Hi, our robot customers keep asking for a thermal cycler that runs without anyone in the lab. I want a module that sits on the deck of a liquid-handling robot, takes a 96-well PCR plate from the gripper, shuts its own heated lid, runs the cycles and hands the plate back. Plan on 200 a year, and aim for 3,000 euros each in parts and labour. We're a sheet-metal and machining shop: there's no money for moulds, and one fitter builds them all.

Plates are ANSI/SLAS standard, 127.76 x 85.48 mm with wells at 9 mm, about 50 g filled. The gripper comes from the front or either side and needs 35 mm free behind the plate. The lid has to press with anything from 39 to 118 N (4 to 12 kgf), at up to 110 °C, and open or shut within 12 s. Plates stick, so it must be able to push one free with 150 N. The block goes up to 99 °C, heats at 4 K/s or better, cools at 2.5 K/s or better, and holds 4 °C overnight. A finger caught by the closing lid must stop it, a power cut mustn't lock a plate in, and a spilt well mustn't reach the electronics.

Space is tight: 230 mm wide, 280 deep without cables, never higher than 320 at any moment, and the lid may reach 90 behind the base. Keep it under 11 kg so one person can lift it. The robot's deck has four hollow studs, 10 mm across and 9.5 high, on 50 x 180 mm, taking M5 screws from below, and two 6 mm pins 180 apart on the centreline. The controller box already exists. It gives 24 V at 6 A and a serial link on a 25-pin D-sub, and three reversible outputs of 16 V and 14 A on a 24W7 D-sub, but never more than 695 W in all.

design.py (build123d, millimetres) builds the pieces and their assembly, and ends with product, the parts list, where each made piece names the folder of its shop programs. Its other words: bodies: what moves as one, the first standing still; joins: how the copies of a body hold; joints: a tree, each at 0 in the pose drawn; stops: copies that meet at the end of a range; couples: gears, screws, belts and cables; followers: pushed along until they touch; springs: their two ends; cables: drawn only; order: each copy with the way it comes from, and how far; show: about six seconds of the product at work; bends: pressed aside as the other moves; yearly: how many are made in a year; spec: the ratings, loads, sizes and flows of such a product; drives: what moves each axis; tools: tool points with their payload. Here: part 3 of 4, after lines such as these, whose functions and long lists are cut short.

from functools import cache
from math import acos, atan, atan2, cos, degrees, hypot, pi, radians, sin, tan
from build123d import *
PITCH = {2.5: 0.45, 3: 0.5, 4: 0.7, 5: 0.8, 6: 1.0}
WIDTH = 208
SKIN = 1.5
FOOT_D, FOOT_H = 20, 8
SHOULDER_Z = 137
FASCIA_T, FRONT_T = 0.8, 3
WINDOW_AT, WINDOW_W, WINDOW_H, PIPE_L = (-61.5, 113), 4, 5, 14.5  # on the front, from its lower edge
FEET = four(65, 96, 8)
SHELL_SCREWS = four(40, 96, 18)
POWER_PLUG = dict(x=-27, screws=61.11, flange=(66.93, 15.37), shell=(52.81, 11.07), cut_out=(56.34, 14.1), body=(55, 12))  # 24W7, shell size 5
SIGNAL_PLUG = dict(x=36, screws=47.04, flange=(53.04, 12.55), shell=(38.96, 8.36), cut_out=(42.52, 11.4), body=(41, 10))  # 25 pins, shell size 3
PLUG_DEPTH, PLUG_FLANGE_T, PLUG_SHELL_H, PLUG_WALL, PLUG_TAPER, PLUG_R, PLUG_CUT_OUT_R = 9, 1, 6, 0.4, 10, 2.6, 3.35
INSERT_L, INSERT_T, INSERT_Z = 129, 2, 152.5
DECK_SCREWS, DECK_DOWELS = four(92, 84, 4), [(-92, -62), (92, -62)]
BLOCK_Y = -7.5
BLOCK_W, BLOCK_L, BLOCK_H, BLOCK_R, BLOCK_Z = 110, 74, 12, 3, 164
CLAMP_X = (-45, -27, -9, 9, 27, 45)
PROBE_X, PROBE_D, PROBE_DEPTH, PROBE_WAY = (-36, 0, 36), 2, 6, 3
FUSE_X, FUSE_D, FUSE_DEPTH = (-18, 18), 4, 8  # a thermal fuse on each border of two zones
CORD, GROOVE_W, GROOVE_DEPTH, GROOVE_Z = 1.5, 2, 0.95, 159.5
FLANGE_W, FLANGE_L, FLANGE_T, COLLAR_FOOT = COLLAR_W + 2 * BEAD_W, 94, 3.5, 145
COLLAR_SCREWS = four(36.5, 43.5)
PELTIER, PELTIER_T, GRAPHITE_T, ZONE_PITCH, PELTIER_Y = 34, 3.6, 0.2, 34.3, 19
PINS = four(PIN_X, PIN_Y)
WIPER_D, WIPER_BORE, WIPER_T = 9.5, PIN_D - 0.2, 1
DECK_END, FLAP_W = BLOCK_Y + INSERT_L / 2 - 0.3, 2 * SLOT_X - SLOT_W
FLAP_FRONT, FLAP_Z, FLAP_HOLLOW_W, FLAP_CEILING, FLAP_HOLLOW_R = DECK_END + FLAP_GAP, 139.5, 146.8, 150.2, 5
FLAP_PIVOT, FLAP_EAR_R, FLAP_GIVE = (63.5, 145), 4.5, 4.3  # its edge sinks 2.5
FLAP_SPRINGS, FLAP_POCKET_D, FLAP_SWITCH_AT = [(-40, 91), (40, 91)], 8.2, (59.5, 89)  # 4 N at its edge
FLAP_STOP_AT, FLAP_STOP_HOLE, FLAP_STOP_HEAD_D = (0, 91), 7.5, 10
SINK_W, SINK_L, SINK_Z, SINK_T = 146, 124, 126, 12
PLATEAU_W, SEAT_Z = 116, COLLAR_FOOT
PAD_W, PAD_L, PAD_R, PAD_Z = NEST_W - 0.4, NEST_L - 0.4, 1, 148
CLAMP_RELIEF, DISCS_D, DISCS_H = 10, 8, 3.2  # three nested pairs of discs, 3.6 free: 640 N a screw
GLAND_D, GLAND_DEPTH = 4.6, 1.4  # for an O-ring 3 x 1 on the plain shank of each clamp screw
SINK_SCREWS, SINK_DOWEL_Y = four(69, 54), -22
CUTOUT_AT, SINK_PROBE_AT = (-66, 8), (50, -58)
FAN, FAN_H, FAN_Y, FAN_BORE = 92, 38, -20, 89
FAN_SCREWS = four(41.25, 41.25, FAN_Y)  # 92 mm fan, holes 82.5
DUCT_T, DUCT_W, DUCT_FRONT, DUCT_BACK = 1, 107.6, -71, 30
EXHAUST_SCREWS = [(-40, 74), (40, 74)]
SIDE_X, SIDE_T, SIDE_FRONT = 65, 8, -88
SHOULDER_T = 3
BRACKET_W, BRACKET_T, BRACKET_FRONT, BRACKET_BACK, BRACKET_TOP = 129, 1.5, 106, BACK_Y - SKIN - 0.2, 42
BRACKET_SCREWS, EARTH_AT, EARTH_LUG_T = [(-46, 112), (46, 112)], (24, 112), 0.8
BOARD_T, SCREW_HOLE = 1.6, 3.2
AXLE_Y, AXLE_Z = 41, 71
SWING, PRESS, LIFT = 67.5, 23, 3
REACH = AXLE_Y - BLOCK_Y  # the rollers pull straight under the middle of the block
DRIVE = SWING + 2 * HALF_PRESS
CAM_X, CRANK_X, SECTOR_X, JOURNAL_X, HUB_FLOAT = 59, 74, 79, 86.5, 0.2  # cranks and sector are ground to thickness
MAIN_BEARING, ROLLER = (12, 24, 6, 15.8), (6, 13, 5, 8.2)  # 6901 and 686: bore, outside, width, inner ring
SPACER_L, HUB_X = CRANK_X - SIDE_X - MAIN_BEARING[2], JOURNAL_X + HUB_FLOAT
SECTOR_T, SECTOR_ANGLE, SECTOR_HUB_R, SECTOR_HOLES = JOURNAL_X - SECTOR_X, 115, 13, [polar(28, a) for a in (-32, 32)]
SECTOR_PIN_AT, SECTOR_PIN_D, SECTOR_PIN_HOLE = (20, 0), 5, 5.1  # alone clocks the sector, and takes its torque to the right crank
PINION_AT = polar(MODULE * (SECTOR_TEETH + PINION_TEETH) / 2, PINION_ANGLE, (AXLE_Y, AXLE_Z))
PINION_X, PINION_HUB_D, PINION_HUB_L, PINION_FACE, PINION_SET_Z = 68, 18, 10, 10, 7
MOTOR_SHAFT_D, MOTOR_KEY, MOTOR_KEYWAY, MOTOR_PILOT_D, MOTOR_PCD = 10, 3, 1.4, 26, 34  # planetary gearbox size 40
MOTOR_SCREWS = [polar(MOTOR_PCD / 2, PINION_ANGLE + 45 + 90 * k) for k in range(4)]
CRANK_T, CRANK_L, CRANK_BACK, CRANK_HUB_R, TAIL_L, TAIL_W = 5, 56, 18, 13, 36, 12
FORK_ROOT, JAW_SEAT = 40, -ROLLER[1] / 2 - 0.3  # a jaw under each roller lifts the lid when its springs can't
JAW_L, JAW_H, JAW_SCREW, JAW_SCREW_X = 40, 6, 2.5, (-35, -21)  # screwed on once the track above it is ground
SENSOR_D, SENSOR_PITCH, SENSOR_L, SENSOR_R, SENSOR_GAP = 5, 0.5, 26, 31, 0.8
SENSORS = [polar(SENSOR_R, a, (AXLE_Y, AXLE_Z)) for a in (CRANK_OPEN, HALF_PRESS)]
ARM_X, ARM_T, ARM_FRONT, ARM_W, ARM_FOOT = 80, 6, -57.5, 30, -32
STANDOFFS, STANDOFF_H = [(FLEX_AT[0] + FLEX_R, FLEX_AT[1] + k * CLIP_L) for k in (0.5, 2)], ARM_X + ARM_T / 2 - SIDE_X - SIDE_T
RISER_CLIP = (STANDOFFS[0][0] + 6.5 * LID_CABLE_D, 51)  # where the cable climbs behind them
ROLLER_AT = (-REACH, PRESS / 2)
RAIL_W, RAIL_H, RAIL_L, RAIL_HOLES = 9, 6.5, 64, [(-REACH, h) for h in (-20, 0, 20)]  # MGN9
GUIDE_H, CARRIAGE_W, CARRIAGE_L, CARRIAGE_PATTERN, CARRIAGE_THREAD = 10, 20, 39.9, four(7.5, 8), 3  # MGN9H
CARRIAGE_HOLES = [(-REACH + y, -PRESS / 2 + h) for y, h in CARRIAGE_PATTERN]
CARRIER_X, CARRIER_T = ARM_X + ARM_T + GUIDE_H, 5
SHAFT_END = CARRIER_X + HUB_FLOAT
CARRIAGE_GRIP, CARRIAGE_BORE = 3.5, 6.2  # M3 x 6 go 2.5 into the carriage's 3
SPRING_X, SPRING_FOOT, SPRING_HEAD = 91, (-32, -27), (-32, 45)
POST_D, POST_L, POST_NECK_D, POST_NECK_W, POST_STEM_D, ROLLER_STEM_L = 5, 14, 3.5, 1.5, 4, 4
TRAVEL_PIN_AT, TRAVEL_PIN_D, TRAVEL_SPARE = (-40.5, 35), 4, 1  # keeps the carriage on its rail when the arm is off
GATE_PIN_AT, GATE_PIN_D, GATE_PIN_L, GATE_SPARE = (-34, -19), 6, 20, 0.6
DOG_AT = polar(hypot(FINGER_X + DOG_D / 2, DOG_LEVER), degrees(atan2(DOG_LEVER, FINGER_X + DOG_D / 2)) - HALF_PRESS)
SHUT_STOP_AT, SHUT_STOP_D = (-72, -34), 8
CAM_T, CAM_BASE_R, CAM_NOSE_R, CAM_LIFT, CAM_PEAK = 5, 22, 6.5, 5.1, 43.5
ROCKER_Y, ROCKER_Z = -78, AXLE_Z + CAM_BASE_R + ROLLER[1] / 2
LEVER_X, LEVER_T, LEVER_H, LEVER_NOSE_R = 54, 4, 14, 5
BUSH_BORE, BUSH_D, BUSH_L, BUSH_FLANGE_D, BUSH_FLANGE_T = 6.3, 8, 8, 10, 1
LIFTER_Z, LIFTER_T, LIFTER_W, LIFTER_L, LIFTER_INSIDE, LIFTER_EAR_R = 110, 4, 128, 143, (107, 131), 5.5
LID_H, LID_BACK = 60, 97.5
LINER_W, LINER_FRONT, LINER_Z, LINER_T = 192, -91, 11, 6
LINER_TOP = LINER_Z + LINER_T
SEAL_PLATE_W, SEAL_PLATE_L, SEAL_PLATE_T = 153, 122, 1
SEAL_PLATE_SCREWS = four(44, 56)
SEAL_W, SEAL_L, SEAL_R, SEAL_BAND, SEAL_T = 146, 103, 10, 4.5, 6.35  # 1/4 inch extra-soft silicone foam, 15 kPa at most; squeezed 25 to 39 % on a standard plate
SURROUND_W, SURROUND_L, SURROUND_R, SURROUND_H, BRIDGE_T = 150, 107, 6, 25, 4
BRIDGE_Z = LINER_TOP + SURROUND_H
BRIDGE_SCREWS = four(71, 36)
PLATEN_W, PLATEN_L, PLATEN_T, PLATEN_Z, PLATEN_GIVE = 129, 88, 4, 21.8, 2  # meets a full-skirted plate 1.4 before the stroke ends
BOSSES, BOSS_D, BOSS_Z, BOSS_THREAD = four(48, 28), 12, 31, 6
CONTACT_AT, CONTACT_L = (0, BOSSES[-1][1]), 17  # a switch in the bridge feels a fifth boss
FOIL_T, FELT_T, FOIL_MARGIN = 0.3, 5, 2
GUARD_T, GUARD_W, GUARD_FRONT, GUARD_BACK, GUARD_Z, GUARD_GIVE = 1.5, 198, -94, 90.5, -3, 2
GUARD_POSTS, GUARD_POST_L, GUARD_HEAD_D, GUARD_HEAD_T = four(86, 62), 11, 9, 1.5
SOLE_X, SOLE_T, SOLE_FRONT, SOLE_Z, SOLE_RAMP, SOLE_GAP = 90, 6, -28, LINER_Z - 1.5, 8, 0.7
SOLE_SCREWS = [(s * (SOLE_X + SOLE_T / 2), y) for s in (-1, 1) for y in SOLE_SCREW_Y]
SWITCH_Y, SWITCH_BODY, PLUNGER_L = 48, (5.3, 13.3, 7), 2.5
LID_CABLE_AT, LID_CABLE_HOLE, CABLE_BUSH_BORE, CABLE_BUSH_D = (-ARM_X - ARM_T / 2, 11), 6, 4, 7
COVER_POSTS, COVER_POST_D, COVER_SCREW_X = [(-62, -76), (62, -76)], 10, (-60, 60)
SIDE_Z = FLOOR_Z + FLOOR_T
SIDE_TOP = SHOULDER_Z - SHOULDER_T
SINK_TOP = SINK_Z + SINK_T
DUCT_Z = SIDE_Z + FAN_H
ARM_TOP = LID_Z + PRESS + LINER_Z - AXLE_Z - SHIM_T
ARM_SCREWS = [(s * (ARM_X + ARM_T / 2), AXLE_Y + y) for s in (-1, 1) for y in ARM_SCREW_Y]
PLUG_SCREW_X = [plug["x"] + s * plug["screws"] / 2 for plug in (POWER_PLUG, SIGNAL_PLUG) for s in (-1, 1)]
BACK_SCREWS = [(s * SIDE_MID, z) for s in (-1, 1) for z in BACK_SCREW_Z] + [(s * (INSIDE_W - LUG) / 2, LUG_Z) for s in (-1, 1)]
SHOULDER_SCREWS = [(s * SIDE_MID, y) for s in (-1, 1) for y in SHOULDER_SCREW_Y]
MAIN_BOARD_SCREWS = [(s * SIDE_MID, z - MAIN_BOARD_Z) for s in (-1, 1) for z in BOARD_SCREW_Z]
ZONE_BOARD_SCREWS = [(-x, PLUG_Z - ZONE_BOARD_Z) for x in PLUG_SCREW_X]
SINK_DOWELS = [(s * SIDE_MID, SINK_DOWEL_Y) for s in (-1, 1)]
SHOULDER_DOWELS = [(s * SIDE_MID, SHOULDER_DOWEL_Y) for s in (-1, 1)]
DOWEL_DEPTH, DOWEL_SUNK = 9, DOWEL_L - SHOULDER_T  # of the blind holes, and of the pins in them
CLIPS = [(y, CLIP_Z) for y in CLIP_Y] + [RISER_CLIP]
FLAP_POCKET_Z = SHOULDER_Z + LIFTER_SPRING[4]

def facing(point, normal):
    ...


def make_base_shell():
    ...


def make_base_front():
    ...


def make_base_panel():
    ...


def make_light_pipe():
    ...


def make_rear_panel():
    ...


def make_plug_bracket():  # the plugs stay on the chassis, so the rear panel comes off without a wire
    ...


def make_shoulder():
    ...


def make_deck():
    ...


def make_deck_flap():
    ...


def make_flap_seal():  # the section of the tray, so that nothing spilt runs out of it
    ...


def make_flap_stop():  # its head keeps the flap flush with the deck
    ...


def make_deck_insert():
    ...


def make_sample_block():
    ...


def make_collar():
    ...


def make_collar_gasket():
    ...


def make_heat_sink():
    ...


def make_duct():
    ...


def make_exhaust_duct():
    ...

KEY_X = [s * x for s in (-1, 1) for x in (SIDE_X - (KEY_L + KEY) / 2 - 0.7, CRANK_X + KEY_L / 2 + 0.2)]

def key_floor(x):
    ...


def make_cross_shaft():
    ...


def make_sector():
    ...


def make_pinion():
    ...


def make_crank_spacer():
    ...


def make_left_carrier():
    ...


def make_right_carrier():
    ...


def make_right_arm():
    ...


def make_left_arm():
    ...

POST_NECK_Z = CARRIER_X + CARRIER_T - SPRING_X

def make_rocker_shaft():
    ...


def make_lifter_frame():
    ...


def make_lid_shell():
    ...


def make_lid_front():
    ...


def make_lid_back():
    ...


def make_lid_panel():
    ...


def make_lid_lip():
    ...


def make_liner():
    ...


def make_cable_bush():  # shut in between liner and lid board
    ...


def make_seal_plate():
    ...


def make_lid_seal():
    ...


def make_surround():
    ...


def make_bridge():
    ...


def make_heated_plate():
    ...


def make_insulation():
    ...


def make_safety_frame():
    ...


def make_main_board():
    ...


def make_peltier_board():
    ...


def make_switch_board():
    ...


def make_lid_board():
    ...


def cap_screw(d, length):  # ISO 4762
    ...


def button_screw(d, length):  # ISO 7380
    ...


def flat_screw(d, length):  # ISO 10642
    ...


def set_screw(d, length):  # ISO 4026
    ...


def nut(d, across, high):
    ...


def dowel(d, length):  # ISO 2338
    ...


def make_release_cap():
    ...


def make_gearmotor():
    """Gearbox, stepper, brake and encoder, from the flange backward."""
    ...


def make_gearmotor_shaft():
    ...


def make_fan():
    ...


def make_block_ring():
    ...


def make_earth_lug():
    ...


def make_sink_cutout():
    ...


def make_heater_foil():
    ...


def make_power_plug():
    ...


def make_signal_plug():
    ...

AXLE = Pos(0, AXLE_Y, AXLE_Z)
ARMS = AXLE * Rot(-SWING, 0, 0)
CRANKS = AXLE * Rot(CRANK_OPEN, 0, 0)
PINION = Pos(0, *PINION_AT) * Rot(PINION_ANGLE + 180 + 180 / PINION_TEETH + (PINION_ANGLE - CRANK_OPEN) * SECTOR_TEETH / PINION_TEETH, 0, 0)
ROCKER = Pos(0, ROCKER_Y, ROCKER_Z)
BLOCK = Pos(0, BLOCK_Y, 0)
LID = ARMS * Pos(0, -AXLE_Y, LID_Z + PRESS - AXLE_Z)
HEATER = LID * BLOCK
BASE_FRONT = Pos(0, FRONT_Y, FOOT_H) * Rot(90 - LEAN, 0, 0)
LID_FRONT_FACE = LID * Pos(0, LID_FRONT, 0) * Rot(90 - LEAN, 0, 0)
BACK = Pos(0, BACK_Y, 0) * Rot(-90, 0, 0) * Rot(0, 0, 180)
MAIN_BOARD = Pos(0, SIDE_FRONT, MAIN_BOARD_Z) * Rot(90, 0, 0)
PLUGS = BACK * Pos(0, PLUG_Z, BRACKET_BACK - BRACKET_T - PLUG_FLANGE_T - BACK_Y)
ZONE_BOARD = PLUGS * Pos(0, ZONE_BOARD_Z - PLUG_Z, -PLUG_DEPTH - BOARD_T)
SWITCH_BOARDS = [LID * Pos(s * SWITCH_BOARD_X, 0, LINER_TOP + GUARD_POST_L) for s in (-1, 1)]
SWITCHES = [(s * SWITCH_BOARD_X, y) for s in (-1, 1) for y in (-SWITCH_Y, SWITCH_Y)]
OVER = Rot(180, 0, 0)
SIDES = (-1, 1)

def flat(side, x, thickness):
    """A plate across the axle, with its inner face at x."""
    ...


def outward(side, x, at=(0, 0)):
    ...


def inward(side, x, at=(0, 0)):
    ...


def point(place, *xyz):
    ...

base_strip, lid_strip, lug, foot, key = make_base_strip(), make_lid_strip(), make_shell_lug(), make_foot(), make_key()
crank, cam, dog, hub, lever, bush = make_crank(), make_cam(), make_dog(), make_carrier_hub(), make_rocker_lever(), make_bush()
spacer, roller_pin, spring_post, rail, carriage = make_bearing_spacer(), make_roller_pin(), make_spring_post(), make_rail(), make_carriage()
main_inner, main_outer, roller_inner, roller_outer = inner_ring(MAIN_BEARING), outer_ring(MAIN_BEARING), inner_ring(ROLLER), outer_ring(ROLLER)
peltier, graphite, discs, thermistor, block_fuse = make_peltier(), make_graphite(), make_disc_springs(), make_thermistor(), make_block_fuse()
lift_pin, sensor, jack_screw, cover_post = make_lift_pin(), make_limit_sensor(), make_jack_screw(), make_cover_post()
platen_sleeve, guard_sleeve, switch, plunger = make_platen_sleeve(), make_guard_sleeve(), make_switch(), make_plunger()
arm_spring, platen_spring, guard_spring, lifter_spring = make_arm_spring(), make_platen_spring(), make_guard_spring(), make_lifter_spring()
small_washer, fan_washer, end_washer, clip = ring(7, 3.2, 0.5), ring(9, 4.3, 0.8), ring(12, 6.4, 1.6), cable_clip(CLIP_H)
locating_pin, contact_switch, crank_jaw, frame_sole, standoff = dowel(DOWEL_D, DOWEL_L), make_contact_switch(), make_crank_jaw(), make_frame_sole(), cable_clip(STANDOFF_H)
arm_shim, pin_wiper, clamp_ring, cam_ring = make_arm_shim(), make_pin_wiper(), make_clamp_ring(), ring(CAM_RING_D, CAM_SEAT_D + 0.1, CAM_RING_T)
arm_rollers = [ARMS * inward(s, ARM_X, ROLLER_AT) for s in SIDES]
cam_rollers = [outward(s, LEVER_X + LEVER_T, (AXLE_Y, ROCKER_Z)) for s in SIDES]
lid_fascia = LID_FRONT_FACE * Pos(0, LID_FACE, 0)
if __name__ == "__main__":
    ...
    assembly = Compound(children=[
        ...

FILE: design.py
        *[BLOCK * Pos(x, y, SINK_Z - DOWEL_SUNK) * locating_pin for x, y in SINK_DOWELS],  # Dowel
        *[Pos(x, y, SIDE_TOP - DOWEL_SUNK) * locating_pin for x, y in SHOULDER_DOWELS],  # Dowel
        *[Pos(x, y, SHOULDER_Z + DOWEL_SUNK) * OVER * locating_pin for x, y in DECK_DOWELS],  # Dowel
        make_plug_bracket(),  # Plug bracket-1
        *[Pos(x, y, SIDE_Z + BRACKET_T) * button_screw(4, 6) for x, y in BRACKET_SCREWS],  # Bracket screw
        Pos(*EARTH_AT, SIDE_Z + BRACKET_T) * make_earth_lug(),  # Earth lug-1
        Pos(*EARTH_AT, SIDE_Z + BRACKET_T + EARTH_LUG_T) * button_screw(4, 8),  # Earth screw-1
        *[AXLE * outward(s, SIDE_X) * main_outer for s in SIDES],  # Shaft bearing outer
        *[AXLE * outward(s, SIDE_X) * main_inner for s in SIDES],  # Shaft bearing inner
        *[AXLE * outward(s, SIDE_X, SHUT_STOP_AT) * dowel(SHUT_STOP_D, 35) for s in SIDES],  # Stop post
        *[outward(-1, CRANK_X - SENSOR_GAP, at) * sensor for at in SENSORS],  # Limit sensor
        *[inward(-1, SIDE_X, at) * nut(5, 8, 2.5) for at in SENSORS],  # Sensor nut
        *[outward(-1, SIDE_X + SIDE_T, at) * Rot(0, 0, 90 * (at == RISER_CLIP)) * clip for at in CLIPS],  # Cable clip
        *[outward(-1, SIDE_X + SIDE_T, at) * Rot(0, 0, 90) * standoff for at in STANDOFFS],  # Cable standoff
        Pos(0, *PINION_AT) * flat(1, SIDE_X, 0) * make_gearmotor(),  # Gearmotor-1
        PINION * flat(1, SIDE_X, 0) * make_gearmotor_shaft(),  # Gearmotor shaft-1
        *[Pos(0, *PINION_AT) * outward(1, SIDE_X + SIDE_T, at) * cap_screw(4, 14) for at in MOTOR_SCREWS],  # Motor screw
        PINION * flat(1, PINION_X, 0) * make_pinion(),  # Pinion-1
        PINION * facing((PINION_X + PINION_SET_Z, -MOTOR_SHAFT_D / 2 - 4, 0), (0, -1, 0)) * set_screw(3, 4),  # Pinion screw-1
        CRANKS * flat(1, 0, 0) * make_cross_shaft(),  # Cross shaft-1
        *[CRANKS * Pos(x, key_floor(x), 0) * Rot(-90, 0, 0) * key for x in KEY_X],  # Key
        *[CRANKS * flat(s, CAM_X, CAM_T) * cam for s in SIDES],  # Lift cam
        *[AXLE * outward(s, CAM_X + CAM_T) * cam_ring for s in SIDES],  # Cam ring
        *[CRANKS * outward(s, SIDE_X + MAIN_BEARING[2]) * spacer for s in SIDES],  # Bearing spacer
        *[CRANKS * flat(s, CRANK_X, CRANK_T) * crank for s in SIDES],  # Crank
        *[CRANKS * flat(s, CRANK_X, CRANK_T) * crank_jaw for s in SIDES],  # Crank jaw
        *[CRANKS * Pos(s * (CRANK_X + CRANK_T / 2), y, JAW_SEAT - JAW_H) * OVER * cap_screw(JAW_SCREW, 12) for s in SIDES for y in JAW_SCREW_X],  # Jaw screw
        CRANKS * flat(1, SECTOR_X, SECTOR_T) * make_sector(),  # Sector gear-1
        CRANKS * outward(1, CRANK_X + 0.5, SECTOR_PIN_AT) * dowel(SECTOR_PIN_D, 12),  # Sector pin-1
        CRANKS * flat(-1, SECTOR_X, SECTOR_T) * make_crank_spacer(),  # Crank spacer-1
        *[AXLE * outward(s, SHAFT_END) * end_washer for s in SIDES],  # End washer
        *[AXLE * outward(s, SHAFT_END + 1.6) * button_screw(6, 8) for s in SIDES],  # End screw
        ARMS * flat(-1, CARRIER_X, CARRIER_T) * make_left_carrier(),  # Left carrier-1
        ARMS * flat(1, CARRIER_X, CARRIER_T) * make_right_carrier(),  # Right carrier-1
        *[ARMS * outward(s, HUB_X) * hub for s in SIDES],  # Carrier hub
        *[ARMS * outward(s, CARRIER_X, DOG_AT) * dog for s in SIDES],  # Dog
        *[ARMS * outward(s, CARRIER_X + CARRIER_T - 0.05, DOG_AT) * flat_screw(5, 12) for s in SIDES],  # Dog screw
        *[ARMS * outward(s, ARM_X + ARM_T, (-REACH, -PRESS / 2)) * Rot(0, 0, 90) * carriage for s in SIDES],  # Carriage
        *[ARMS * outward(s, CARRIER_X + CARRIAGE_GRIP, at) * button_screw(3, 6) for s in SIDES for at in CARRIAGE_HOLES],  # Carriage screw
        *[ARMS * inward(s, CARRIER_X + CARRIER_T, SPRING_HEAD) * spring_post for s in SIDES],  # Spring post
        *[ARMS * outward(s, SPRING_X - POST_NECK_Z, SPRING_FOOT) * spring_post for s in SIDES],  # Spring post
        *[ARMS * Pos(s * SPRING_X, SPRING_FOOT[0], SPRING_FOOT[1] - POST_NECK_D / 2) * arm_spring for s in SIDES],  # Arm spring
        ARMS * flat(-1, ARM_X, ARM_T) * make_left_arm(),  # Left arm-1
        ARMS * flat(1, ARM_X, ARM_T) * make_right_arm(),  # Right arm-1
        *[ARMS * outward(s, ARM_X + ARM_T, (-REACH, 0)) * Rot(0, 0, 90) * rail for s in SIDES],  # Rail
        *[ARMS * inward(s, ARM_X + 0.04, at) * flat_screw(4, 10) for s in SIDES for at in RAIL_HOLES],  # Rail screw
        *[ARMS * outward(s, ARM_X, TRAVEL_PIN_AT) * dowel(TRAVEL_PIN_D, 20) for s in SIDES],  # Travel pin
        *[ARMS * inward(s, ARM_X + ARM_T, GATE_PIN_AT) * dowel(GATE_PIN_D, GATE_PIN_L) for s in SIDES],  # Gate pin
        *[ARMS * Pos(s * (ARM_X + ARM_T / 2), 0, ARM_TOP) * Rot(0, 0, 90) * arm_shim for s in SIDES],  # Arm shim
        *[place * roller_pin for place in arm_rollers + cam_rollers],  # Roller pin
        *[place * Pos(0, 0, 1) * roller_inner for place in arm_rollers + cam_rollers],  # Roller inner
        *[place * Pos(0, 0, 1) * roller_outer for place in arm_rollers + cam_rollers],  # Roller outer
        ROCKER * flat(1, 0, 0) * make_rocker_shaft(),  # Rocker shaft-1
        *[ROCKER * flat(s, LEVER_X, LEVER_T) * lever for s in SIDES],  # Rocker lever
        *[ROCKER * outward(s, SIDE_X) * bush for s in SIDES],  # Bush
        *[BLOCK * Pos(x, y, SINK_Z) * bush for x, y in PINS],  # Bush
        BLOCK * Pos(0, 0, LIFTER_Z) * make_lifter_frame(),  # Lifter frame-1
        *[BLOCK * Pos(x, y, LIFTER_Z + LIFTER_T) * lift_pin for x, y in PINS],  # Lift pin
        *[BLOCK * Pos(x, y, LIFTER_Z + LIFTER_T) * lifter_spring for x, y in PINS],  # Lifter spring
        *[BLOCK * Pos(x, y, LIFTER_Z) * OVER * button_screw(3, 10) for x, y in PINS],  # Pin screw
        Pos(0, FAN_Y, SIDE_Z) * make_fan(),  # Fan-1
        Pos(0, 0, DUCT_Z) * make_duct(),  # Duct-1
        *[Pos(x, y, DUCT_Z + DUCT_T) * fan_washer for x, y in FAN_SCREWS],  # Fan washer
        *[Pos(x, y, DUCT_Z + DUCT_T + 0.8) * cap_screw(4, 45) for x, y in FAN_SCREWS],  # Fan screw
        BLOCK * make_heat_sink(),  # Heat sink-1
        *[BLOCK * Pos(x, y, SINK_TOP) * cap_screw(4, 20) for x, y in SINK_SCREWS],  # Sink screw
        *[BLOCK * Pos(0, 0, z) * graphite for z in (PAD_Z, PAD_Z + GRAPHITE_T + PELTIER_T)],  # Graphite sheet
        *[BLOCK * Pos(zone * ZONE_PITCH, s * PELTIER_Y, PAD_Z + GRAPHITE_T) * peltier for s in SIDES for zone in (-1, 0, 1)],  # Peltier module
        BLOCK * make_sample_block(),  # Sample block-1
        *[BLOCK * Pos(x, 0, BLOCK_Z - BLOCK_H) * thermistor for x in PROBE_X],  # Thermistor
        BLOCK * Pos(*SINK_PROBE_AT, SINK_TOP) * OVER * thermistor,  # Thermistor-4
        *[BLOCK * Pos(x, 0, BLOCK_Z - BLOCK_H) * block_fuse for x in FUSE_X],  # Block fuse
        BLOCK * Pos(0, 0, GROOVE_Z + GROOVE_W / 2) * make_block_ring(),  # Block O ring-1
        *[BLOCK * Pos(x, 0, SINK_Z + GLAND_DEPTH / 2) * clamp_ring for x in CLAMP_X],  # Clamp O ring
        *[BLOCK * Pos(x, 0, SINK_Z - DISCS_H) * discs for x in CLAMP_X],  # Disc spring stack
        *[BLOCK * Pos(x, 0, SINK_Z - DISCS_H) * OVER * cap_screw(3, 35) for x in CLAMP_X],  # Block screw
        BLOCK * Pos(0, 0, SEAT_Z) * make_collar_gasket(),  # Collar gasket-1
        BLOCK * make_collar(),  # Collar-1
        *[BLOCK * Pos(x, y, COLLAR_FOOT + FLANGE_T) * button_screw(3, 8) for x, y in COLLAR_SCREWS],  # Collar screw
        BLOCK * Pos(*CUTOUT_AT, SINK_TOP) * make_sink_cutout(),  # Sink cutout-1
        BLOCK * Pos(*CUTOUT_AT, SINK_TOP + 1.3) * button_screw(3, 6),  # Cutout screw-1
        MAIN_BOARD * make_main_board(),  # Main board-1
        *[MAIN_BOARD * Pos(x, y, BOARD_T) * button_screw(3, 8) for x, y in MAIN_BOARD_SCREWS],  # Main board screw
        Pos(0, 0, SIDE_TOP) * make_shoulder(),  # Shoulder plate-1
        *[Pos(x, y, SHOULDER_Z - 0.04) * flat_screw(3, 8) for x, y in SHOULDER_SCREWS],  # Shoulder screw
        make_deck(),  # Deck-1
        make_deck_flap(),  # Deck flap-1
        Pos(0, FLAP_FRONT, 0) * Rot(90, 0, 0) * make_flap_seal(),  # Flap seal-1
        *[inward(s, FLAP_W / 2 - 0.2, FLAP_PIVOT) * locating_pin for s in SIDES],  # Flap pin
        *[Pos(x, y, SHOULDER_Z) * lifter_spring for x, y in FLAP_SPRINGS],  # Flap spring
        Pos(*FLAP_STOP_AT, SIDE_TOP) * make_flap_stop(),  # Flap stop-1
        Pos(*FLAP_STOP_AT, SIDE_TOP - GUARD_HEAD_T) * OVER * button_screw(3, 12),  # Flap screw-1
        Pos(*FLAP_SWITCH_AT, FLAP_Z - PLUNGER_L) * OVER * contact_switch,  # Flap switch-1
        Pos(*FLAP_SWITCH_AT, FLAP_Z) * OVER * plunger,  # Flap plunger-1
        Pos(*FLAP_SWITCH_AT, SIDE_TOP) * OVER * nut(5, 8, 2.5),  # Flap nut-1
        *[Pos(x, y, SIDE_TOP) * OVER * cap_screw(3, 8) for x, y in DECK_SCREWS],  # Deck screw
        BLOCK * Pos(0, 0, INSERT_Z - INSERT_T) * make_deck_insert(),  # Deck insert-1
        *[BLOCK * Pos(x, y, INSERT_Z - INSERT_T - WIPER_T) * pin_wiper for x, y in PINS],  # Pin wiper
        make_base_shell(),  # Base shell-1
        outward(1, WIDTH / 2, PINION_AT) * make_release_cap(),  # Release cap-1
        BASE_FRONT * Pos(0, 0, -FASCIA_T - FRONT_T) * make_base_front(),  # Base front-1
        *[BACK * Pos(x, z, -SKIN) * lug for x, z in BACK_SCREWS[-2:]],  # Shell lug
        *[Pos(x, y, FOOT_H) * OVER * button_screw(4, 6) for x, y in SHELL_SCREWS],  # Shell screw
        *[Pos(x, y, FOOT_H) * foot for x, y in FEET],  # Foot
        BASE_FRONT * Pos(0, 0, -FASCIA_T) * make_base_panel(),  # Base panel-1
        BASE_FRONT * Rot(0, 180, 0) * base_strip,  # Base strip-1
        BASE_FRONT * Pos(0, 0, -FASCIA_T) * base_strip,  # Red base strip-1
        BASE_FRONT * Pos(WINDOW_AT[0] - WINDOW_W / 2, WINDOW_AT[1], 0) * Rot(0, 90, 0) * make_light_pipe(),  # Light pipe-1
        make_rear_panel(),  # Rear panel-1
        *[BACK * Pos(x, z, 0) * button_screw(4, 8) for x, z in BACK_SCREWS],  # Rear screw
        make_exhaust_duct(),  # Exhaust duct-1
        *[BACK * Pos(x, z, 0) * button_screw(3, 6) for x, z in EXHAUST_SCREWS],  # Exhaust screw
        *[BACK * Pos(x, z, -SKIN - DUCT_T) * OVER * nut(3, 5.5, 2.4) for x, z in EXHAUST_SCREWS],  # Exhaust nut
        ZONE_BOARD * make_peltier_board(),  # Peltier board-1
        *[ZONE_BOARD * Pos(x, y, 0) * OVER * button_screw(3, 6) for x, y in ZONE_BOARD_SCREWS],  # Peltier board screw
        PLUGS * Pos(-POWER_PLUG["x"], 0, 0) * make_power_plug(),  # Power plug-1
        PLUGS * Pos(-SIGNAL_PLUG["x"], 0, 0) * make_signal_plug(),  # Signal plug-1
        *[PLUGS * Pos(-x, 0, PLUG_FLANGE_T + BRACKET_T) * jack_screw for x in PLUG_SCREW_X],  # Jack screw
        LID * Pos(0, 0, LINER_Z) * make_liner(),  # Liner-1
        *[LID * Pos(x, y, LINER_TOP - 0.04) * flat_screw(3, 12) for x, y in ARM_SCREWS],  # Arm screw
        LID * Pos(*LID_CABLE_AT, LINER_Z) * make_cable_bush(),  # Cable bush-1
        HEATER * Pos(0, 0, LINER_Z - SEAL_PLATE_T) * make_seal_plate(),  # Seal plate-1
        *[HEATER * Pos(x, y, LINER_Z - SEAL_PLATE_T) * OVER * button_screw(3, 6) for x, y in SEAL_PLATE_SCREWS],  # Seal plate screw
        HEATER * Pos(0, 0, LINER_Z - SEAL_PLATE_T - SEAL_T) * make_lid_seal(),  # Lid seal-1
        HEATER * Pos(0, 0, LINER_TOP) * make_surround(),  # Heater surround-1
        HEATER * Pos(0, 0, BRIDGE_Z) * make_bridge(),  # Bridge-1
        *[HEATER * Pos(x, y, BRIDGE_Z + BRIDGE_T + 0.5) * cap_screw(3, 35) for x, y in BRIDGE_SCREWS],  # Bridge screw
        *[HEATER * Pos(x, y, BRIDGE_Z + BRIDGE_T) * small_washer for x, y in BOSSES + BRIDGE_SCREWS],  # Washer
        HEATER * make_heated_plate(),  # Heated plate-1
        HEATER * Pos(0, 0, PLATEN_Z + PLATEN_T) * make_heater_foil(),  # Heater foil-1
        HEATER * Pos(0, 0, PLATEN_Z + PLATEN_T + FOIL_T) * make_insulation(),  # Insulation-1
        *[HEATER * Pos(x, y, BOSS_Z) * platen_sleeve for x, y in BOSSES],  # Platen sleeve
        *[HEATER * Pos(x, y, BOSS_Z) * platen_spring for x, y in BOSSES],  # Platen spring
        *[HEATER * Pos(x, y, BRIDGE_Z + BRIDGE_T + 0.5) * cap_screw(3, 20) for x, y in BOSSES],  # Platen screw
        HEATER * Pos(*CONTACT_AT, BOSS_Z + PLUNGER_L) * contact_switch,  # Contact switch-1
        HEATER * Pos(*CONTACT_AT, BOSS_Z) * plunger,  # Contact plunger-1
        HEATER * Pos(*CONTACT_AT, BRIDGE_Z + BRIDGE_T) * nut(5, 8, 2.5),  # Contact nut-1
        LID * make_safety_frame(),  # Safety frame-1
        *[LID * flat(s, SOLE_X, SOLE_T) * frame_sole for s in SIDES],  # Frame sole
        *[LID * Pos(x, y, LINER_TOP + GUARD_T) * button_screw(3, 8) for x, y in SOLE_SCREWS],  # Sole screw
        *[LID * Pos(x, y, LINER_TOP + GUARD_POST_L) * OVER * guard_sleeve for x, y in GUARD_POSTS],  # Frame sleeve
        *[LID * Pos(x, y, LINER_TOP + GUARD_T) * guard_spring for x, y in GUARD_POSTS],  # Frame spring
        SWITCH_BOARDS[0] * make_lid_board(),  # Lid board-1
        SWITCH_BOARDS[1] * make_switch_board(),  # Switch board-1
        *[LID * Pos(x, y, LINER_TOP + GUARD_T + PLUNGER_L) * switch for x, y in SWITCHES],  # Safety switch
        *[LID * Pos(x, y, LINER_TOP + GUARD_T) * plunger for x, y in SWITCHES],  # Switch plunger
        *[LID * Pos(x, y, LINER_TOP + GUARD_POST_L + BOARD_T) * cap_screw(3, 18) for x, y in GUARD_POSTS],  # Frame screw
        LID * make_lid_shell(),  # Lid shell-1
        LID_FRONT_FACE * Pos(0, 0, -FASCIA_T - FRONT_T) * make_lid_front(),  # Lid front-1
        LID * Pos(0, LID_BACK, 0) * Rot(90, 0, 0) * make_lid_back(),  # Lid back-1
        *[LID * Pos(x, y, LINER_TOP) * OVER * cover_post for x, y in COVER_POSTS],  # Cover post
        *[LID * Pos(x, y, LINER_Z) * OVER * button_screw(3, 12) for x, y in COVER_POSTS],  # Cover front screw
        *[LID * Pos(x, LID_BACK, LINER_Z + LINER_T / 2) * Rot(-90, 0, 0) * button_screw(3, 8) for x in COVER_SCREW_X],  # Cover rear screw
        LID_FRONT_FACE * Pos(0, 0.5, -FASCIA_T - FRONT_T) * Rot(-90, 0, 0) * make_lid_lip(),  # Lid lip-1
        lid_fascia * OVER * make_lid_panel(),  # Lid panel-1
        lid_fascia * Pos(0, 0, -FASCIA_T) * Rot(0, 0, 180) * lid_strip,  # Lid strip-1
        lid_fascia * OVER * lid_strip,  # Red lid strip-1
    ])


# ================================================================ product
def copies(name, first, last=None):
    return [f"{name}-{k}" for k in range(first, (last or first) + 1)]


def all_of(name, count):
    return copies(name, 1, count)


def made(material, finish, folder):
    return {"folder": folder, "material": material, "finish": finish}


def bought(name, finish, material, grams, **more):
    return {"bought": name, "finish": finish, "material": material, "grams": grams, **more}


def thread(male, d, start, end, pitch=None):
    return {"male": male, "d": d, "pitch": pitch or PITCH[d], "from": list(start), "to": list(end)}


def plug_posts(plug):
    return [thread(False, 3, (s * plug["screws"] / 2, 0, PLUG_FLANGE_T), (s * plug["screws"] / 2, 0, -PLUG_DEPTH)) for s in SIDES]


def way(place, x, y, z):
    return list(Vector(point(place, x, y, z)) - place.position)


def put(names, direction=None, travel=60, **more):
    return {"put": [names] if isinstance(names, str) else names, **({"from": list(direction), "travel": travel} if direction else {}), **more}


def group(name, *steps):
    return {"group": name, "steps": list(steps)}


UP, DOWN, LEFT, RIGHT, REAR, FORE = (0, 0, 1), (0, 0, -1), (-1, 0, 0), (1, 0, 0), (0, 1, 0), (0, -1, 0)
LID_UP, LID_DOWN, LID_REAR = way(LID, *UP), way(LID, *DOWN), way(LID, *REAR)
BASE_OUT, LID_OUT = way(BASE_FRONT, *UP), way(LID_FRONT_FACE, *UP)
PLATE_AL, SHEET_AL, C45, MILD = "aluminium 6061-T6", "aluminium 5052-H32", "steel C45", "mild steel S235"
STAINLESS = "stainless steel 303"
LIGHT, DARK, RED, BLACK, BLUED = "#d4d4d4 paint", "#38383a paint", "#e2282e paint", "#232325 anodised aluminium", "blackened steel"
GEARMOTOR = "planetary gearmotor 25:1 for 400 N radial load, NEMA 17 stepper 24 V 1.5 A, with power-off brake 0.25 N m and encoder"
GUIDE, SWITCH = "linear ball guide MGN9H, rail 64 tapped from below", "plunger switch, normally closed, opens after 0.5 of its 2 mm travel, 0.1 A 30 V"
CONTACT = "precision plunger switch M5 x 0.5, normally closed, 2 mm travel, to 200 C"

PIECES = {
    "Floor": made(PLATE_AL, "aluminium", "floor"),
    "Left plate": {**made(PLATE_AL, "aluminium", "left_plate"), "threads": [thread(False, SENSOR_D, (*at, 0), (*at, SIDE_T), SENSOR_PITCH) for at in SENSORS]},
    "Right plate": made(PLATE_AL, "aluminium", "right_plate"),
    "Shoulder plate": {**made(PLATE_AL, BLACK, "shoulder"), "threads": [thread(False, SENSOR_D, (*FLAP_SWITCH_AT, 0), (*FLAP_SWITCH_AT, SHOULDER_T), SENSOR_PITCH)]},
    "Deck": made(PLATE_AL, BLACK, "deck"),
    "Deck insert": made(SHEET_AL, BLACK, "deck_insert"),
    "Pin wiper": made("silicone", "black rubber", "pin_wiper"),
    "Base shell": made(SHEET_AL, LIGHT, "base_shell"),
    "Base front": made(SHEET_AL, LIGHT, "base_front"),
    "Shell lug": made(PLATE_AL, LIGHT, "shell_lug"),
    "Rear panel": made(SHEET_AL, LIGHT, "rear_panel"),
    "Base panel": made(SHEET_AL, DARK, "base_panel"),
    "Base strip": made(SHEET_AL, DARK, "base_strip"),
    "Red base strip": made(SHEET_AL, RED, "base_strip"),
    "Light pipe": made("acrylic", "#8a8c8e plastic", "light_pipe"),

    "Sample block": made(PLATE_AL, "gold", "sample_block"),
    "Collar": made("phenolic laminate", "#2a2a2c plastic", "collar"),
    "Collar gasket": made("foam", "black rubber", "collar_gasket"),  # closed-cell silicone foam, like the lid seal
    "Heat sink": made("aluminium 6063-T6", "aluminium", "heat_sink"),
    "Duct": made(SHEET_AL, "aluminium", "duct"),
    "Cross shaft": made(C45, BLUED, "cross_shaft"),
    "Crank": made(C45, BLUED, "crank"),
    "Sector gear": made(C45, BLUED, "sector"),
    "Pinion": made("alloy steel 42CrMo4", BLUED, "pinion"),
    "Lift cam": made(C45, BLUED, "cam"),
    "Bearing spacer": made(STAINLESS, "stainless steel", "bearing_spacer"),
    "Crank spacer": made(STAINLESS, "stainless steel", "crank_spacer"),
    "Left carrier": made(MILD, BLUED, "left_carrier"),
    "Right carrier": made(MILD, BLUED, "right_carrier"),
    "Dog": made(C45, BLUED, "dog"),
    "Carrier hub": made("phosphor bronze", "bronze", "carrier_hub"),
    "Left arm": made(MILD, BLUED, "left_arm"),
    "Right arm": made(MILD, BLUED, "right_arm"),
    "Arm shim": made("stainless steel 304", "stainless steel", "arm_shim"),
    "Roller pin": made(STAINLESS, "stainless steel", "roller_pin"),
    "Spring post": made(STAINLESS, "stainless steel", "spring_post"),
    "Rocker shaft": made(STAINLESS, "stainless steel", "rocker_shaft"),
    "Rocker lever": made(C45, BLUED, "rocker_lever"),
    "Bush": made("acetal (POM)", "white plastic", "bush"),
    "Lifter frame": made("stainless steel 420", "stainless steel", "lifter_frame"),
    "Lift pin": made(STAINLESS, "stainless steel", "lift_pin"),
    "Liner": made(PLATE_AL, BLACK, "liner"),
    "Cable bush": made("acetal (POM)", "white plastic", "cable_bush"),
    "Seal plate": made(SHEET_AL, BLACK, "seal_plate"),
    "Lid seal": made("foam", "black rubber", "lid_seal"),
    "Heater surround": made("phenolic laminate", "#2a2a2c plastic", "surround"),
    "Bridge": {**made(PLATE_AL, "aluminium", "bridge"), "threads": [thread(False, SENSOR_D, (*CONTACT_AT, 0), (*CONTACT_AT, BRIDGE_T), SENSOR_PITCH)]},
    "Heated plate": made(PLATE_AL, BLACK, "heated_plate"),
    "Insulation": made("felt", "#d8c89a felt", "insulation"),
    "Platen sleeve": made(STAINLESS, "stainless steel", "platen_sleeve"),
    "Safety frame": made(SHEET_AL, LIGHT, "safety_frame"),
    "Frame sleeve": made(STAINLESS, "stainless steel", "guard_sleeve"),
    "Lid shell": made(SHEET_AL, LIGHT, "lid_shell"),
    "Lid front": made(SHEET_AL, LIGHT, "lid_front"),
    "Lid back": made(SHEET_AL, LIGHT, "lid_back"),
    "Cover post": made(PLATE_AL, LIGHT, "cover_post"),
    "Lid lip": made("ABS", "#38383a plastic", "lid_lip"),
    "Lid panel": made(SHEET_AL, DARK, "lid_panel"),
    "Lid strip": made(SHEET_AL, DARK, "lid_strip"),
    "Red lid strip": made(SHEET_AL, RED, "lid_strip"),
    "Arm spring": made("spring steel", "steel", "arm_spring"),
    "Platen spring": made("spring steel", "steel", "platen_spring"),
    "Frame spring": made("spring steel", "steel", "guard_spring"),
    "Lifter spring": made("spring steel", "steel", "lifter_spring"),
    "Main board": made("FR4", "green", "main_board"),
    "Peltier board": made("FR4", "green", "peltier_board"),
    "Switch board": made("FR4", "green", "switch_board"),
    "Lid board": made("FR4", "green", "lid_board"),
    "Deck flap": made(PLATE_AL, BLACK, "deck_flap"),
    "Flap seal": made("foam", "black rubber", "flap_seal"),
    "Frame sole": made(PLATE_AL, BLACK, "frame_sole"),
    "Flap stop": made(STAINLESS, "stainless steel", "flap_stop"),
    "Flap spring": made("spring steel", "steel", "lifter_spring"),
    "Exhaust duct": made(SHEET_AL, "aluminium", "exhaust_duct"),
    "Crank jaw": made(C45, BLUED, "crank_jaw"),
    "Plug bracket": made("galvanised steel DX51D", "zinc steel", "plug_bracket"),
    "Gearmotor": bought(GEARMOTOR, "#303234 paint", "steel", 840, threads=[thread(False, 4, (*at, 0), (*at, -8)) for at in MOTOR_SCREWS]),
    "Gearmotor shaft": bought(GEARMOTOR, "steel", "steel", 30),
    "Rail": bought(GUIDE, "steel", "steel", 24, threads=[thread(False, 4, (0, h, 0), (0, h, 5.5)) for _, h in RAIL_HOLES]),
    "Carriage": bought(GUIDE, "steel", "steel", 26, threads=[thread(False, 3, (*at, GUIDE_H), (*at, GUIDE_H - CARRIAGE_THREAD)) for at in CARRIAGE_PATTERN]),
    "Key": bought("parallel key DIN 6885 B 4x4x10", "steel", "steel", 1.3),
    "Cam ring": bought("shim ring DIN 988 14 x 20 x 1", "steel", "steel", 1.2),
    "Fan": bought("fan 92 x 92 x 38, 24 V 26 W, 4 m3/min free, 500 Pa shut", "black plastic", "PBT-GF30", 240),
    "Peltier module": bought("Peltier module 34 x 34, cycling grade, 16 V 7 A, 16 AWG leads with JST VH plug", "white ceramic", "ceramic", 18),
    "Graphite sheet": bought("compressible graphite thermal pad 102.6 x 72, 0.35 free and 0.2 clamped", "dark grey", "graphite", 2),
    "Thermistor": bought("NTC thermistor probe 10k, 1.9 x 6", "black plastic", "epoxy", 0.04),
    "Block O ring": bought("O-ring 112 x 1.5, silicone", "#28324a rubber", "silicone", 0.7),
    "Disc spring stack": bought("six disc springs DIN 2093 8 x 3.2 x 0.5, three nested pairs", BLUED, "spring steel", 1),
    "Block fuse": bought("thermal fuse 130 C, 1 A, holding 100 C, insulated, 3.9 x 8", "white ceramic", "ceramic", 0.3),
    "Release cap": bought("blind grommet for a 12 hole in 1.5 sheet", "grey rubber", "TPE", 0.3),
    "Cable clip": bought("push-in cable clip 3.5, 6 high, for a 3 hole", "white plastic", "PA6", 0.2),
    "Cable standoff": bought("push-in cable clip 3.5 on a 10 standoff, for a 3 hole", "white plastic", "PA6", 0.4),
    "Earth lug": bought("ring terminal M4, 1.5 mm2", "tin", "copper", 0.6),
    "Sink cutout": bought("thermal cut-out 80 C, TO-220, 1 A", "black plastic", "epoxy", 2),
    "Heater foil": bought("polyimide heating foil 24 V 60 W with thermistor and 130 C thermal cut-out", "#c8781e plastic", "polyimide", 8),
    "Limit sensor": bought("inductive proximity sensor M5 x 0.5, 1.5 mm range, NPN, 24 V", "stainless steel", "stainless steel", 4, threads=[thread(True, SENSOR_D, (0, 0, 0), (0, 0, 4 - SENSOR_L), SENSOR_PITCH)]),
    "Safety switch": bought(SWITCH, "black plastic", "PBT-GF30", 0.7),
    "Switch plunger": bought(SWITCH, "white plastic", "acetal (POM)", 0.1),
    "Contact switch": bought(CONTACT, "stainless steel", "stainless steel", 2, threads=[thread(True, SENSOR_D, (0, 0, CONTACT_L), (0, 0, 0), SENSOR_PITCH)]),
    "Contact plunger": bought(CONTACT, "steel", "steel", 0.1),
    "Flap switch": bought(CONTACT, "stainless steel", "stainless steel", 2, threads=[thread(True, SENSOR_D, (0, 0, CONTACT_L), (0, 0, 0), SENSOR_PITCH)]),
    "Flap plunger": bought(CONTACT, "steel", "steel", 0.1),
    "Power plug": bought("D-sub plug 24W7, straight board pins, tapped posts, 20 A a power contact", "zinc steel", "steel", 28, threads=plug_posts(POWER_PLUG)),
    "Signal plug": bought("D-sub plug 25 pins, straight board pins, tapped posts, 5 A", "zinc steel", "steel", 12, threads=plug_posts(SIGNAL_PLUG)),
    "Jack screw": bought("D-sub jack screw M3 x 6", "nickel", "brass", 1, threads=[thread(True, 3, (0, 0, 0), (0, 0, -6))]),
    "Foot": {"bought": "FOOT 20x8"},
    **{name: {"bought": standard} for standard, names in {
        "BEARING 6901": ("Shaft bearing outer", "Shaft bearing inner"),
        "BEARING 686": ("Roller outer", "Roller inner"),
        "ISO2338 8x35": ("Stop post",), "ISO2338 6x20": ("Gate pin",), "ISO2338 5x12": ("Sector pin",), "ISO2338 4x20": ("Travel pin",), "ISO2338 4x10": ("Dowel", "Flap pin"),
        "ORING 3x1": ("Clamp O ring",),
        "ISO4762 M2.5x12": ("Jaw screw",),
        "ISO4762 M3x8": ("Deck screw",), "ISO4762 M3x18": ("Frame screw",), "ISO4762 M3x20": ("Platen screw",), "ISO4762 M3x35": ("Block screw", "Bridge screw"),
        "ISO4762 M4x14": ("Motor screw",), "ISO4762 M4x20": ("Sink screw",), "ISO4762 M4x45": ("Fan screw",),
        "ISO7380 M3x6": ("Cutout screw", "Carriage screw", "Peltier board screw", "Exhaust screw"), "ISO7380 M3x10": ("Pin screw",), "ISO7380 M3x12": ("Flap screw",),
        "ISO7380 M3x8": ("Collar screw", "Main board screw", "Cover rear screw", "Sole screw"),
        "ISO7380 M4x6": ("Shell screw", "Bracket screw"), "ISO7380 M4x8": ("Rear screw", "Earth screw"), "ISO7380 M6x8": ("End screw",),
        "ISO10642 M3x8": ("Shoulder screw",), "ISO10642 M3x12": ("Arm screw",), "ISO10642 M4x10": ("Rail screw",), "ISO10642 M4x12": ("Floor screw",),
        "ISO10642 M5x12": ("Dog screw",),
        "ISO4026 M3x4": ("Pinion screw",), "ISO4032 M3": ("Exhaust nut",), "ISO4035 M5x0.5": ("Sensor nut", "Contact nut", "Flap nut"), "ISO7089 M3": ("Washer",),
        "ISO7089 M4": ("Fan washer",), "ISO7089 M6": ("End washer",),
    }.items() for name in names},
    "Seal plate screw": {"bought": "ISO7380 M3x6", "finish": BLUED},
    "Cover front screw": {"bought": "ISO7380 M3x12", "finish": BLUED},
}

ROLLER_BODIES = ["left arm roller", "right arm roller", "left cam roller", "right cam roller"]
BODIES = {
    "base": ["Floor-1"],
    "pinion": ["Pinion-1", "Pinion screw-1", "Gearmotor shaft-1"],
    "cross shaft": ["Cross shaft-1", "Sector gear-1", "Sector pin-1", "Crank spacer-1", *all_of("Key", 4), *all_of("Jaw screw", 4),
                    *[c for n in ("Shaft bearing inner", "Lift cam", "Cam ring", "Bearing spacer", "Crank", "Crank jaw", "End washer", "End screw") for c in all_of(n, 2)]],
    "carriers": ["Left carrier-1", "Right carrier-1", *all_of("Carriage screw", 8),
                 *[c for n in ("Carrier hub", "Dog", "Dog screw", "Carriage", "Spring post", "Arm spring") for c in all_of(n, 2)]],
    "lid": [*[f"{n}-1" for n in ("Left arm", "Right arm", "Liner", "Cable bush", "Seal plate", "Lid seal", "Heater surround", "Bridge", "Lid shell", "Lid front", "Lid back",
                                 "Lid board", "Switch board", "Lid lip", "Lid panel", "Lid strip", "Red lid strip", "Contact switch", "Contact nut")],
            *[c for n in ("Rail", "Travel pin", "Gate pin", "Arm shim", "Roller pin", "Roller inner", "Cover post", "Cover front screw", "Cover rear screw") for c in all_of(n, 2)],
            *[c for n in ("Seal plate screw", "Bridge screw", "Platen spring", "Frame sleeve", "Frame spring", "Frame screw", "Safety switch") for c in all_of(n, 4)],
            *all_of("Rail screw", 6), *all_of("Arm screw", 6), *copies("Spring post", 3, 4), *copies("Washer", 5, 8)],
    "heated plate": ["Heated plate-1", "Heater foil-1", "Insulation-1", *all_of("Platen sleeve", 4), *all_of("Platen screw", 4), *all_of("Washer", 4)],
    "contact": ["Contact plunger-1"],
    "safety frame": ["Safety frame-1", *all_of("Frame sole", 2), *all_of("Sole screw", 4)],
    "flap": ["Deck flap-1", "Flap seal-1", "Flap stop-1", "Flap screw-1"],
    "flap switch": ["Flap plunger-1"],
    **{f"switch {k}": [f"Switch plunger-{k}"] for k in range(1, 5)},
    "rocker": ["Rocker shaft-1", *all_of("Rocker lever", 2), *copies("Roller pin", 3, 4), *copies("Roller inner", 3, 4)],
    "lifter": ["Lifter frame-1", *all_of("Lift pin", 4), *all_of("Pin screw", 4)],
    **{name: [f"Roller outer-{k}"] for k, name in enumerate(ROLLER_BODIES, 1)},
}


def side_pins(k):
    """The dowels of a side plate: two for the floor, one for the heat sink, one for the shoulder plate."""
    return [f"Dowel-{n}" for n in (2 * k - 1, 2 * k, k + 4, k + 6)]


LID_BOARDS = ("Lid board-1", "Switch board-1")
HANDS = ((1, "Left", LEFT, RIGHT), (2, "Right", RIGHT, LEFT))  # copy, name, from outside, from inside
# Screws in moving pieces, at the gearmotor and at the fan, and the exhaust duct's nuts are set with medium threadlocker, which has no join here
# Silicone seals the ways of the Peltier, fuse and thermistor leads and the gaps round the deck insert, at collar and deck, and beds the lid cable in its arm; it isn't drawn
JOINS = [
    # the bearings' inner rings are light fits on k5 seats, and the rollers' have retaining compound; all are listed as pressed
    *[pair + ["press"] for k, hand, _, _ in HANDS for pair in (
        [f"Shaft bearing outer-{k}", f"{hand} plate-1"], [f"Shaft bearing inner-{k}", "Cross shaft-1"], [f"Stop post-{k}", f"{hand} plate-1"],
        [f"Bush-{k}", f"{hand} plate-1"], [f"Carrier hub-{k}", f"{hand} carrier-1"], [f"Gate pin-{k}", f"{hand} arm-1"],
        [f"Spring post-{k}", f"{hand} carrier-1"], [f"Spring post-{k + 2}", f"{hand} arm-1"], [f"Travel pin-{k}", f"{hand} arm-1"],
        [f"Roller pin-{k}", f"{hand} arm-1"], [f"Roller pin-{k + 2}", f"Rocker lever-{k}"], [f"Rocker lever-{k}", "Rocker shaft-1"])],
    *[[f"Roller inner-{k}", f"Roller pin-{k}", "press"] for k in range(1, 5)],
    *[[bush, "Heat sink-1", "press"] for bush in copies("Bush", 3, 6)],  # the lifter springs hold them against their flanges
    ["Sector pin-1", "Sector gear-1", "press"],
    *[[pin, f"{hand} plate-1", "press"] for k, hand, _, _ in HANDS for pin in (*side_pins(k), f"Flap pin-{k}")],
    *[[pin, "Deck-1", "press"] for pin in copies("Dowel", 9, 10)],
    *[[clip, "Left plate-1", "press"] for clip in all_of("Cable clip", 3) + all_of("Cable standoff", 2)],
    ["Release cap-1", "Base shell-1", "snap"],
    # TIG, ground flush before coating
    *[[piece, "Base shell-1", "weld"] for piece in ("Base front-1", *all_of("Shell lug", 2))],
    *[[piece, "Lid shell-1", "weld"] for piece in ("Lid front-1", "Lid back-1", *all_of("Cover post", 2))],
    # adhesive film; thermistors and fuses are bonded with heat-conducting epoxy
    *[[piece, "Base front-1", "glue"] for piece in ("Base panel-1", "Base strip-1", "Red base strip-1", "Light pipe-1")],
    *[[piece, "Lid front-1", "glue"] for piece in ("Lid panel-1", "Lid strip-1", "Red lid strip-1", "Lid lip-1")],
    *[[foot, "Base shell-1", "glue"] for foot in all_of("Foot", 4)],
    *[[probe, "Sample block-1", "glue"] for probe in all_of("Thermistor", 3) + all_of("Block fuse", 2)],
    *[[wiper, "Deck insert-1", "glue"] for wiper in all_of("Pin wiper", 4)],
    ["Thermistor-4", "Heat sink-1", "glue"], ["Deck insert-1", "Deck-1", "glue"], ["Flap seal-1", "Deck flap-1", "glue"],
    ["Lid seal-1", "Seal plate-1", "glue"], ["Heater foil-1", "Heated plate-1", "glue"], ["Insulation-1", "Heater foil-1", "glue"],
    *[[f"Safety switch-{k}", LID_BOARDS[(k - 1) // 2], "solder"] for k in range(1, 5)],
    *[[plug, "Peltier board-1", "solder"] for plug in ("Power plug-1", "Signal plug-1")],
]


def hinge(name, on, moves, at, **more):
    return {"name": name, "type": "hinge", "on": on, "moves": moves, "at": list(at), "axis": list(RIGHT), **more}


def slide(name, on, moves, at, axis, travel):
    return {"name": name, "type": "slide", "on": on, "moves": moves, "at": list(at), "axis": list(axis), "range": [0, travel]}


JOINTS = [
    hinge("drive", "base", "cross shaft", (0, AXLE_Y, AXLE_Z), range=[0, round(DRIVE, 1)]),
    hinge("pinion", "base", "pinion", (SIDE_X, *PINION_AT)),
    hinge("lid swing", "base", "carriers", (0, AXLE_Y, AXLE_Z), range=[0, SWING]),
    slide("lid press", "carriers", "lid", point(ARMS, 0, -REACH, 0), LID_DOWN, PRESS),
    slide("plate springs", "lid", "heated plate", point(HEATER, 0, 0, BRIDGE_Z), LID_UP, PLATEN_GIVE),
    slide("contact", "lid", "contact", point(HEATER, *CONTACT_AT, BOSS_Z), LID_UP, PLATEN_GIVE),
    slide("safety frame", "lid", "safety frame", point(LID, 0, 0, LINER_TOP), LID_UP, GUARD_GIVE),
    *[slide(f"switch {k}", "lid", f"switch {k}", point(LID, x, y, LINER_TOP + GUARD_T), LID_UP, GUARD_GIVE) for k, (x, y) in enumerate(SWITCHES, 1)],
    hinge("flap", "base", "flap", (0, *FLAP_PIVOT), range=[0, FLAP_GIVE], axis=list(LEFT)),
    slide("flap switch", "base", "flap switch", (*FLAP_SWITCH_AT, FLAP_Z), DOWN, GUARD_GIVE),
    hinge("rocker", "base", "rocker", (0, ROCKER_Y, ROCKER_Z), range=[0, 2.5]),
    slide("plate lift", "base", "lifter", (0, BLOCK_Y, SINK_Z), UP, LIFT),
    *[hinge(name, "lid", name, point(ARMS, s * (CRANK_X + CRANK_T / 2), *ROLLER_AT)) for s, name in zip(SIDES, ROLLER_BODIES[:2])],
    *[hinge(name, "rocker", name, (s * (CAM_X + CAM_T / 2), AXLE_Y, ROCKER_Z)) for s, name in zip(SIDES, ROLLER_BODIES[2:])],
]

SPRINGS = [
    *[{"copy": f"Arm spring-{k}", "from": ["lid", point(ARMS, s * SPRING_X, SPRING_FOOT[0], SPRING_FOOT[1] - POST_NECK_D / 2)],
       "to": ["carriers", point(ARMS, s * SPRING_X, SPRING_HEAD[0], SPRING_HEAD[1] + POST_NECK_D / 2)]} for k, s in enumerate(SIDES, 1)],
    *[{"copy": f"Platen spring-{k}", "from": ["heated plate", point(HEATER, x, y, BOSS_Z)], "to": ["lid", point(HEATER, x, y, BRIDGE_Z)]} for k, (x, y) in enumerate(BOSSES, 1)],
    *[{"copy": f"Frame spring-{k}", "from": ["safety frame", point(LID, x, y, LINER_TOP + GUARD_T)],
       "to": ["lid", point(LID, x, y, LINER_TOP + GUARD_POST_L - GUARD_HEAD_T)]} for k, (x, y) in enumerate(GUARD_POSTS, 1)],
    *[{"copy": f"Lifter spring-{k}", "from": ["lifter", point(BLOCK, x, y, LIFTER_Z + LIFTER_T)], "to": ["base", point(BLOCK, x, y, SINK_Z - BUSH_FLANGE_T)]} for k, (x, y) in enumerate(PINS, 1)],
    *[{"copy": f"Flap spring-{k}", "from": ["base", [x, y, SHOULDER_Z]], "to": ["flap", [x, y, FLAP_POCKET_Z]]} for k, (x, y) in enumerate(FLAP_SPRINGS, 1)],
]


def side_steps(k, hand, outside, inside):
    return [put(f"{hand} plate-1"), put([f"Shaft bearing outer-{k}", f"Shaft bearing inner-{k}"], inside, 20), put(f"Bush-{k}", inside, 20), put(f"Stop post-{k}", outside, 20),
            put(side_pins(k)[:2], DOWN, 20), put(side_pins(k)[2:], UP, 20)]


def roller_steps(k, direction):
    return [put(f"Roller pin-{k}", direction, 20), put([f"Roller inner-{k}", f"Roller outer-{k}"], direction, 20)]


def arm_group(k, hand, outside, inside):
    return group(f"{hand} swing", put(f"{hand} arm-1"), put([f"Travel pin-{k}", f"Spring post-{k + 2}"], outside, 20), put(f"Gate pin-{k}", inside, 20),
                 put([f"Rail-{k}", f"Carriage-{k}"], outside, 30), put(copies("Rail screw", 3 * k - 2, 3 * k), inside, 20), *roller_steps(k, inside),
                 put(f"Arm spring-{k}", outside, 30),
                 group(f"{hand} pivot", put(f"{hand} carrier-1"), put([f"Carrier hub-{k}", f"Dog-{k}", f"Spring post-{k}"], inside, 20), put(f"Dog screw-{k}", outside, 20)),
                 put(f"@{hand} pivot", outside, 40), put(copies("Carriage screw", 4 * k - 3, 4 * k), outside, 20))


KEY_WAY = way(CRANKS, *REAR)
ORDER = [
    group("tub", put("Base shell-1"), put("Base front-1", BASE_OUT, 20), put(all_of("Shell lug", 2), REAR, 30)),
    group("cover", put("Lid shell-1"), put(all_of("Cover post", 2), LID_DOWN, 70), put("Lid front-1", LID_OUT, 20), put("Lid back-1", LID_REAR, 20)),
    *side_steps(*HANDS[1]),
    group("cam shaft", put("Cross shaft-1"), put(["Key-1", "Key-3"], KEY_WAY, 10), put("Lift cam-1", LEFT, 50), put("Lift cam-2", RIGHT, 50),
          put("Cam ring-1", LEFT, 40), put("Cam ring-2", RIGHT, 40)),
    put("@cam shaft", LEFT, 50),
    group("rocker", put("Rocker shaft-1"), put("Rocker lever-1", LEFT, 30), put("Rocker lever-2", RIGHT, 30), *roller_steps(3, LEFT), *roller_steps(4, RIGHT)),
    put("@rocker", LEFT, 40, turn={"at": [0, ROCKER_Y, ROCKER_Z], "axis": list(RIGHT), "angle": 20}),
    group("left side", *side_steps(*HANDS[0]), put(all_of("Limit sensor", 2), RIGHT, 30), put(all_of("Sensor nut", 2), RIGHT, 30),
          put(all_of("Cable clip", 3) + all_of("Cable standoff", 2), LEFT, 20)),
    put("@left side", LEFT, 50),
    group("fan tray", put("Floor-1"), put("Fan-1", UP, 50), put("Duct-1", UP, 20), put(all_of("Fan washer", 4), UP, 80), put(all_of("Fan screw", 4), UP, 100),
          group("inlet", put("Plug bracket-1"),
                group("plugs", put("Peltier board-1"), put(["Power plug-1", "Signal plug-1"], REAR, 20), put(all_of("Peltier board screw", 4), FORE, 20)),
                put("@plugs", FORE, 20), put(all_of("Jack screw", 4), REAR, 20)),
          put("@inlet", UP, 20), put(all_of("Bracket screw", 2), UP, 20), put("Earth lug-1", UP, 20), put("Earth screw-1", UP, 20)),
    put("@fan tray", DOWN, 120), put(all_of("Floor screw", 6), DOWN, 20),
    put(["Gearmotor-1", "Gearmotor shaft-1"], LEFT, 190), put(all_of("Motor screw", 4), RIGHT, 20),
    put("Pinion-1", RIGHT, 30), put("Pinion screw-1", way(PINION, *FORE), 10),
    put("Bearing spacer-1", LEFT, 40), put("Bearing spacer-2", RIGHT, 40), put(["Key-2", "Key-4"], KEY_WAY, 10),
    *[group(f"crank {k}", put(f"Crank-{k}"), put(f"Crank jaw-{k}", way(CRANKS, *DOWN), 20), put(copies("Jaw screw", 2 * k - 1, 2 * k), way(CRANKS, *DOWN), 20)) for k in (1, 2)],
    put("@crank 1", LEFT, 40), put("@crank 2", RIGHT, 40), put("Crank spacer-1", LEFT, 40),
    group("sector", put("Sector gear-1"), put("Sector pin-1", LEFT, 20)), put("@sector", RIGHT, 40),
    *[step for k, hand, outside, inside in HANDS for step in (
        arm_group(k, hand, outside, inside), put(f"@{hand} swing", outside, 50), put(f"End washer-{k}", outside, 20), put(f"End screw-{k}", outside, 20))],
    group("thermal stack", put("Heat sink-1"), put(copies("Bush", 3, 6), DOWN, 60),
          put("Collar gasket-1", UP, 30), put("Graphite sheet-1", UP, 20), *[put(module, UP, 20) for module in all_of("Peltier module", 6)],
          put("Collar-1", UP, 30), put(all_of("Collar screw", 4), UP, 30), put("Graphite sheet-2", UP, 20),
          group("block", put("Sample block-1"), put(all_of("Thermistor", 3) + all_of("Block fuse", 2), DOWN, 20), put("Block O ring-1", UP, 20)),
          put("@block", UP, 20), put(all_of("Clamp O ring", 6), DOWN, 50), put(all_of("Disc spring stack", 6), DOWN, 50), put(all_of("Block screw", 6), DOWN, 80),
          put("Sink cutout-1", UP, 30), put("Cutout screw-1", UP, 30), put("Thermistor-4", UP, 20),
          # the pins stand in their bushes before their screws are tightened, so each finds its own place on the frame
          put(all_of("Lift pin", 4), DOWN, 50), put(all_of("Lifter spring", 4), DOWN, 20), put("Lifter frame-1", DOWN, 40), put(all_of("Pin screw", 4), DOWN, 20)),
    put("@thermal stack", UP, 90), put(all_of("Sink screw", 4), UP, 40),
    put("Main board-1", FORE, 20), put(all_of("Main board screw", 4), FORE, 20),
    group("shoulder", put("Shoulder plate-1"), put(["Flap switch-1", "Flap plunger-1"], DOWN, 20), put("Flap nut-1", DOWN, 20)),
    put("@shoulder", UP, 50), put(all_of("Shoulder screw", 4), UP, 30),
    group("flap", put("Deck flap-1"), put("Flap seal-1", FORE, 10)),
    put(all_of("Flap spring", 2), UP, 20), put("@flap", UP, 20), put("Flap pin-1", LEFT, 15), put("Flap pin-2", RIGHT, 15),
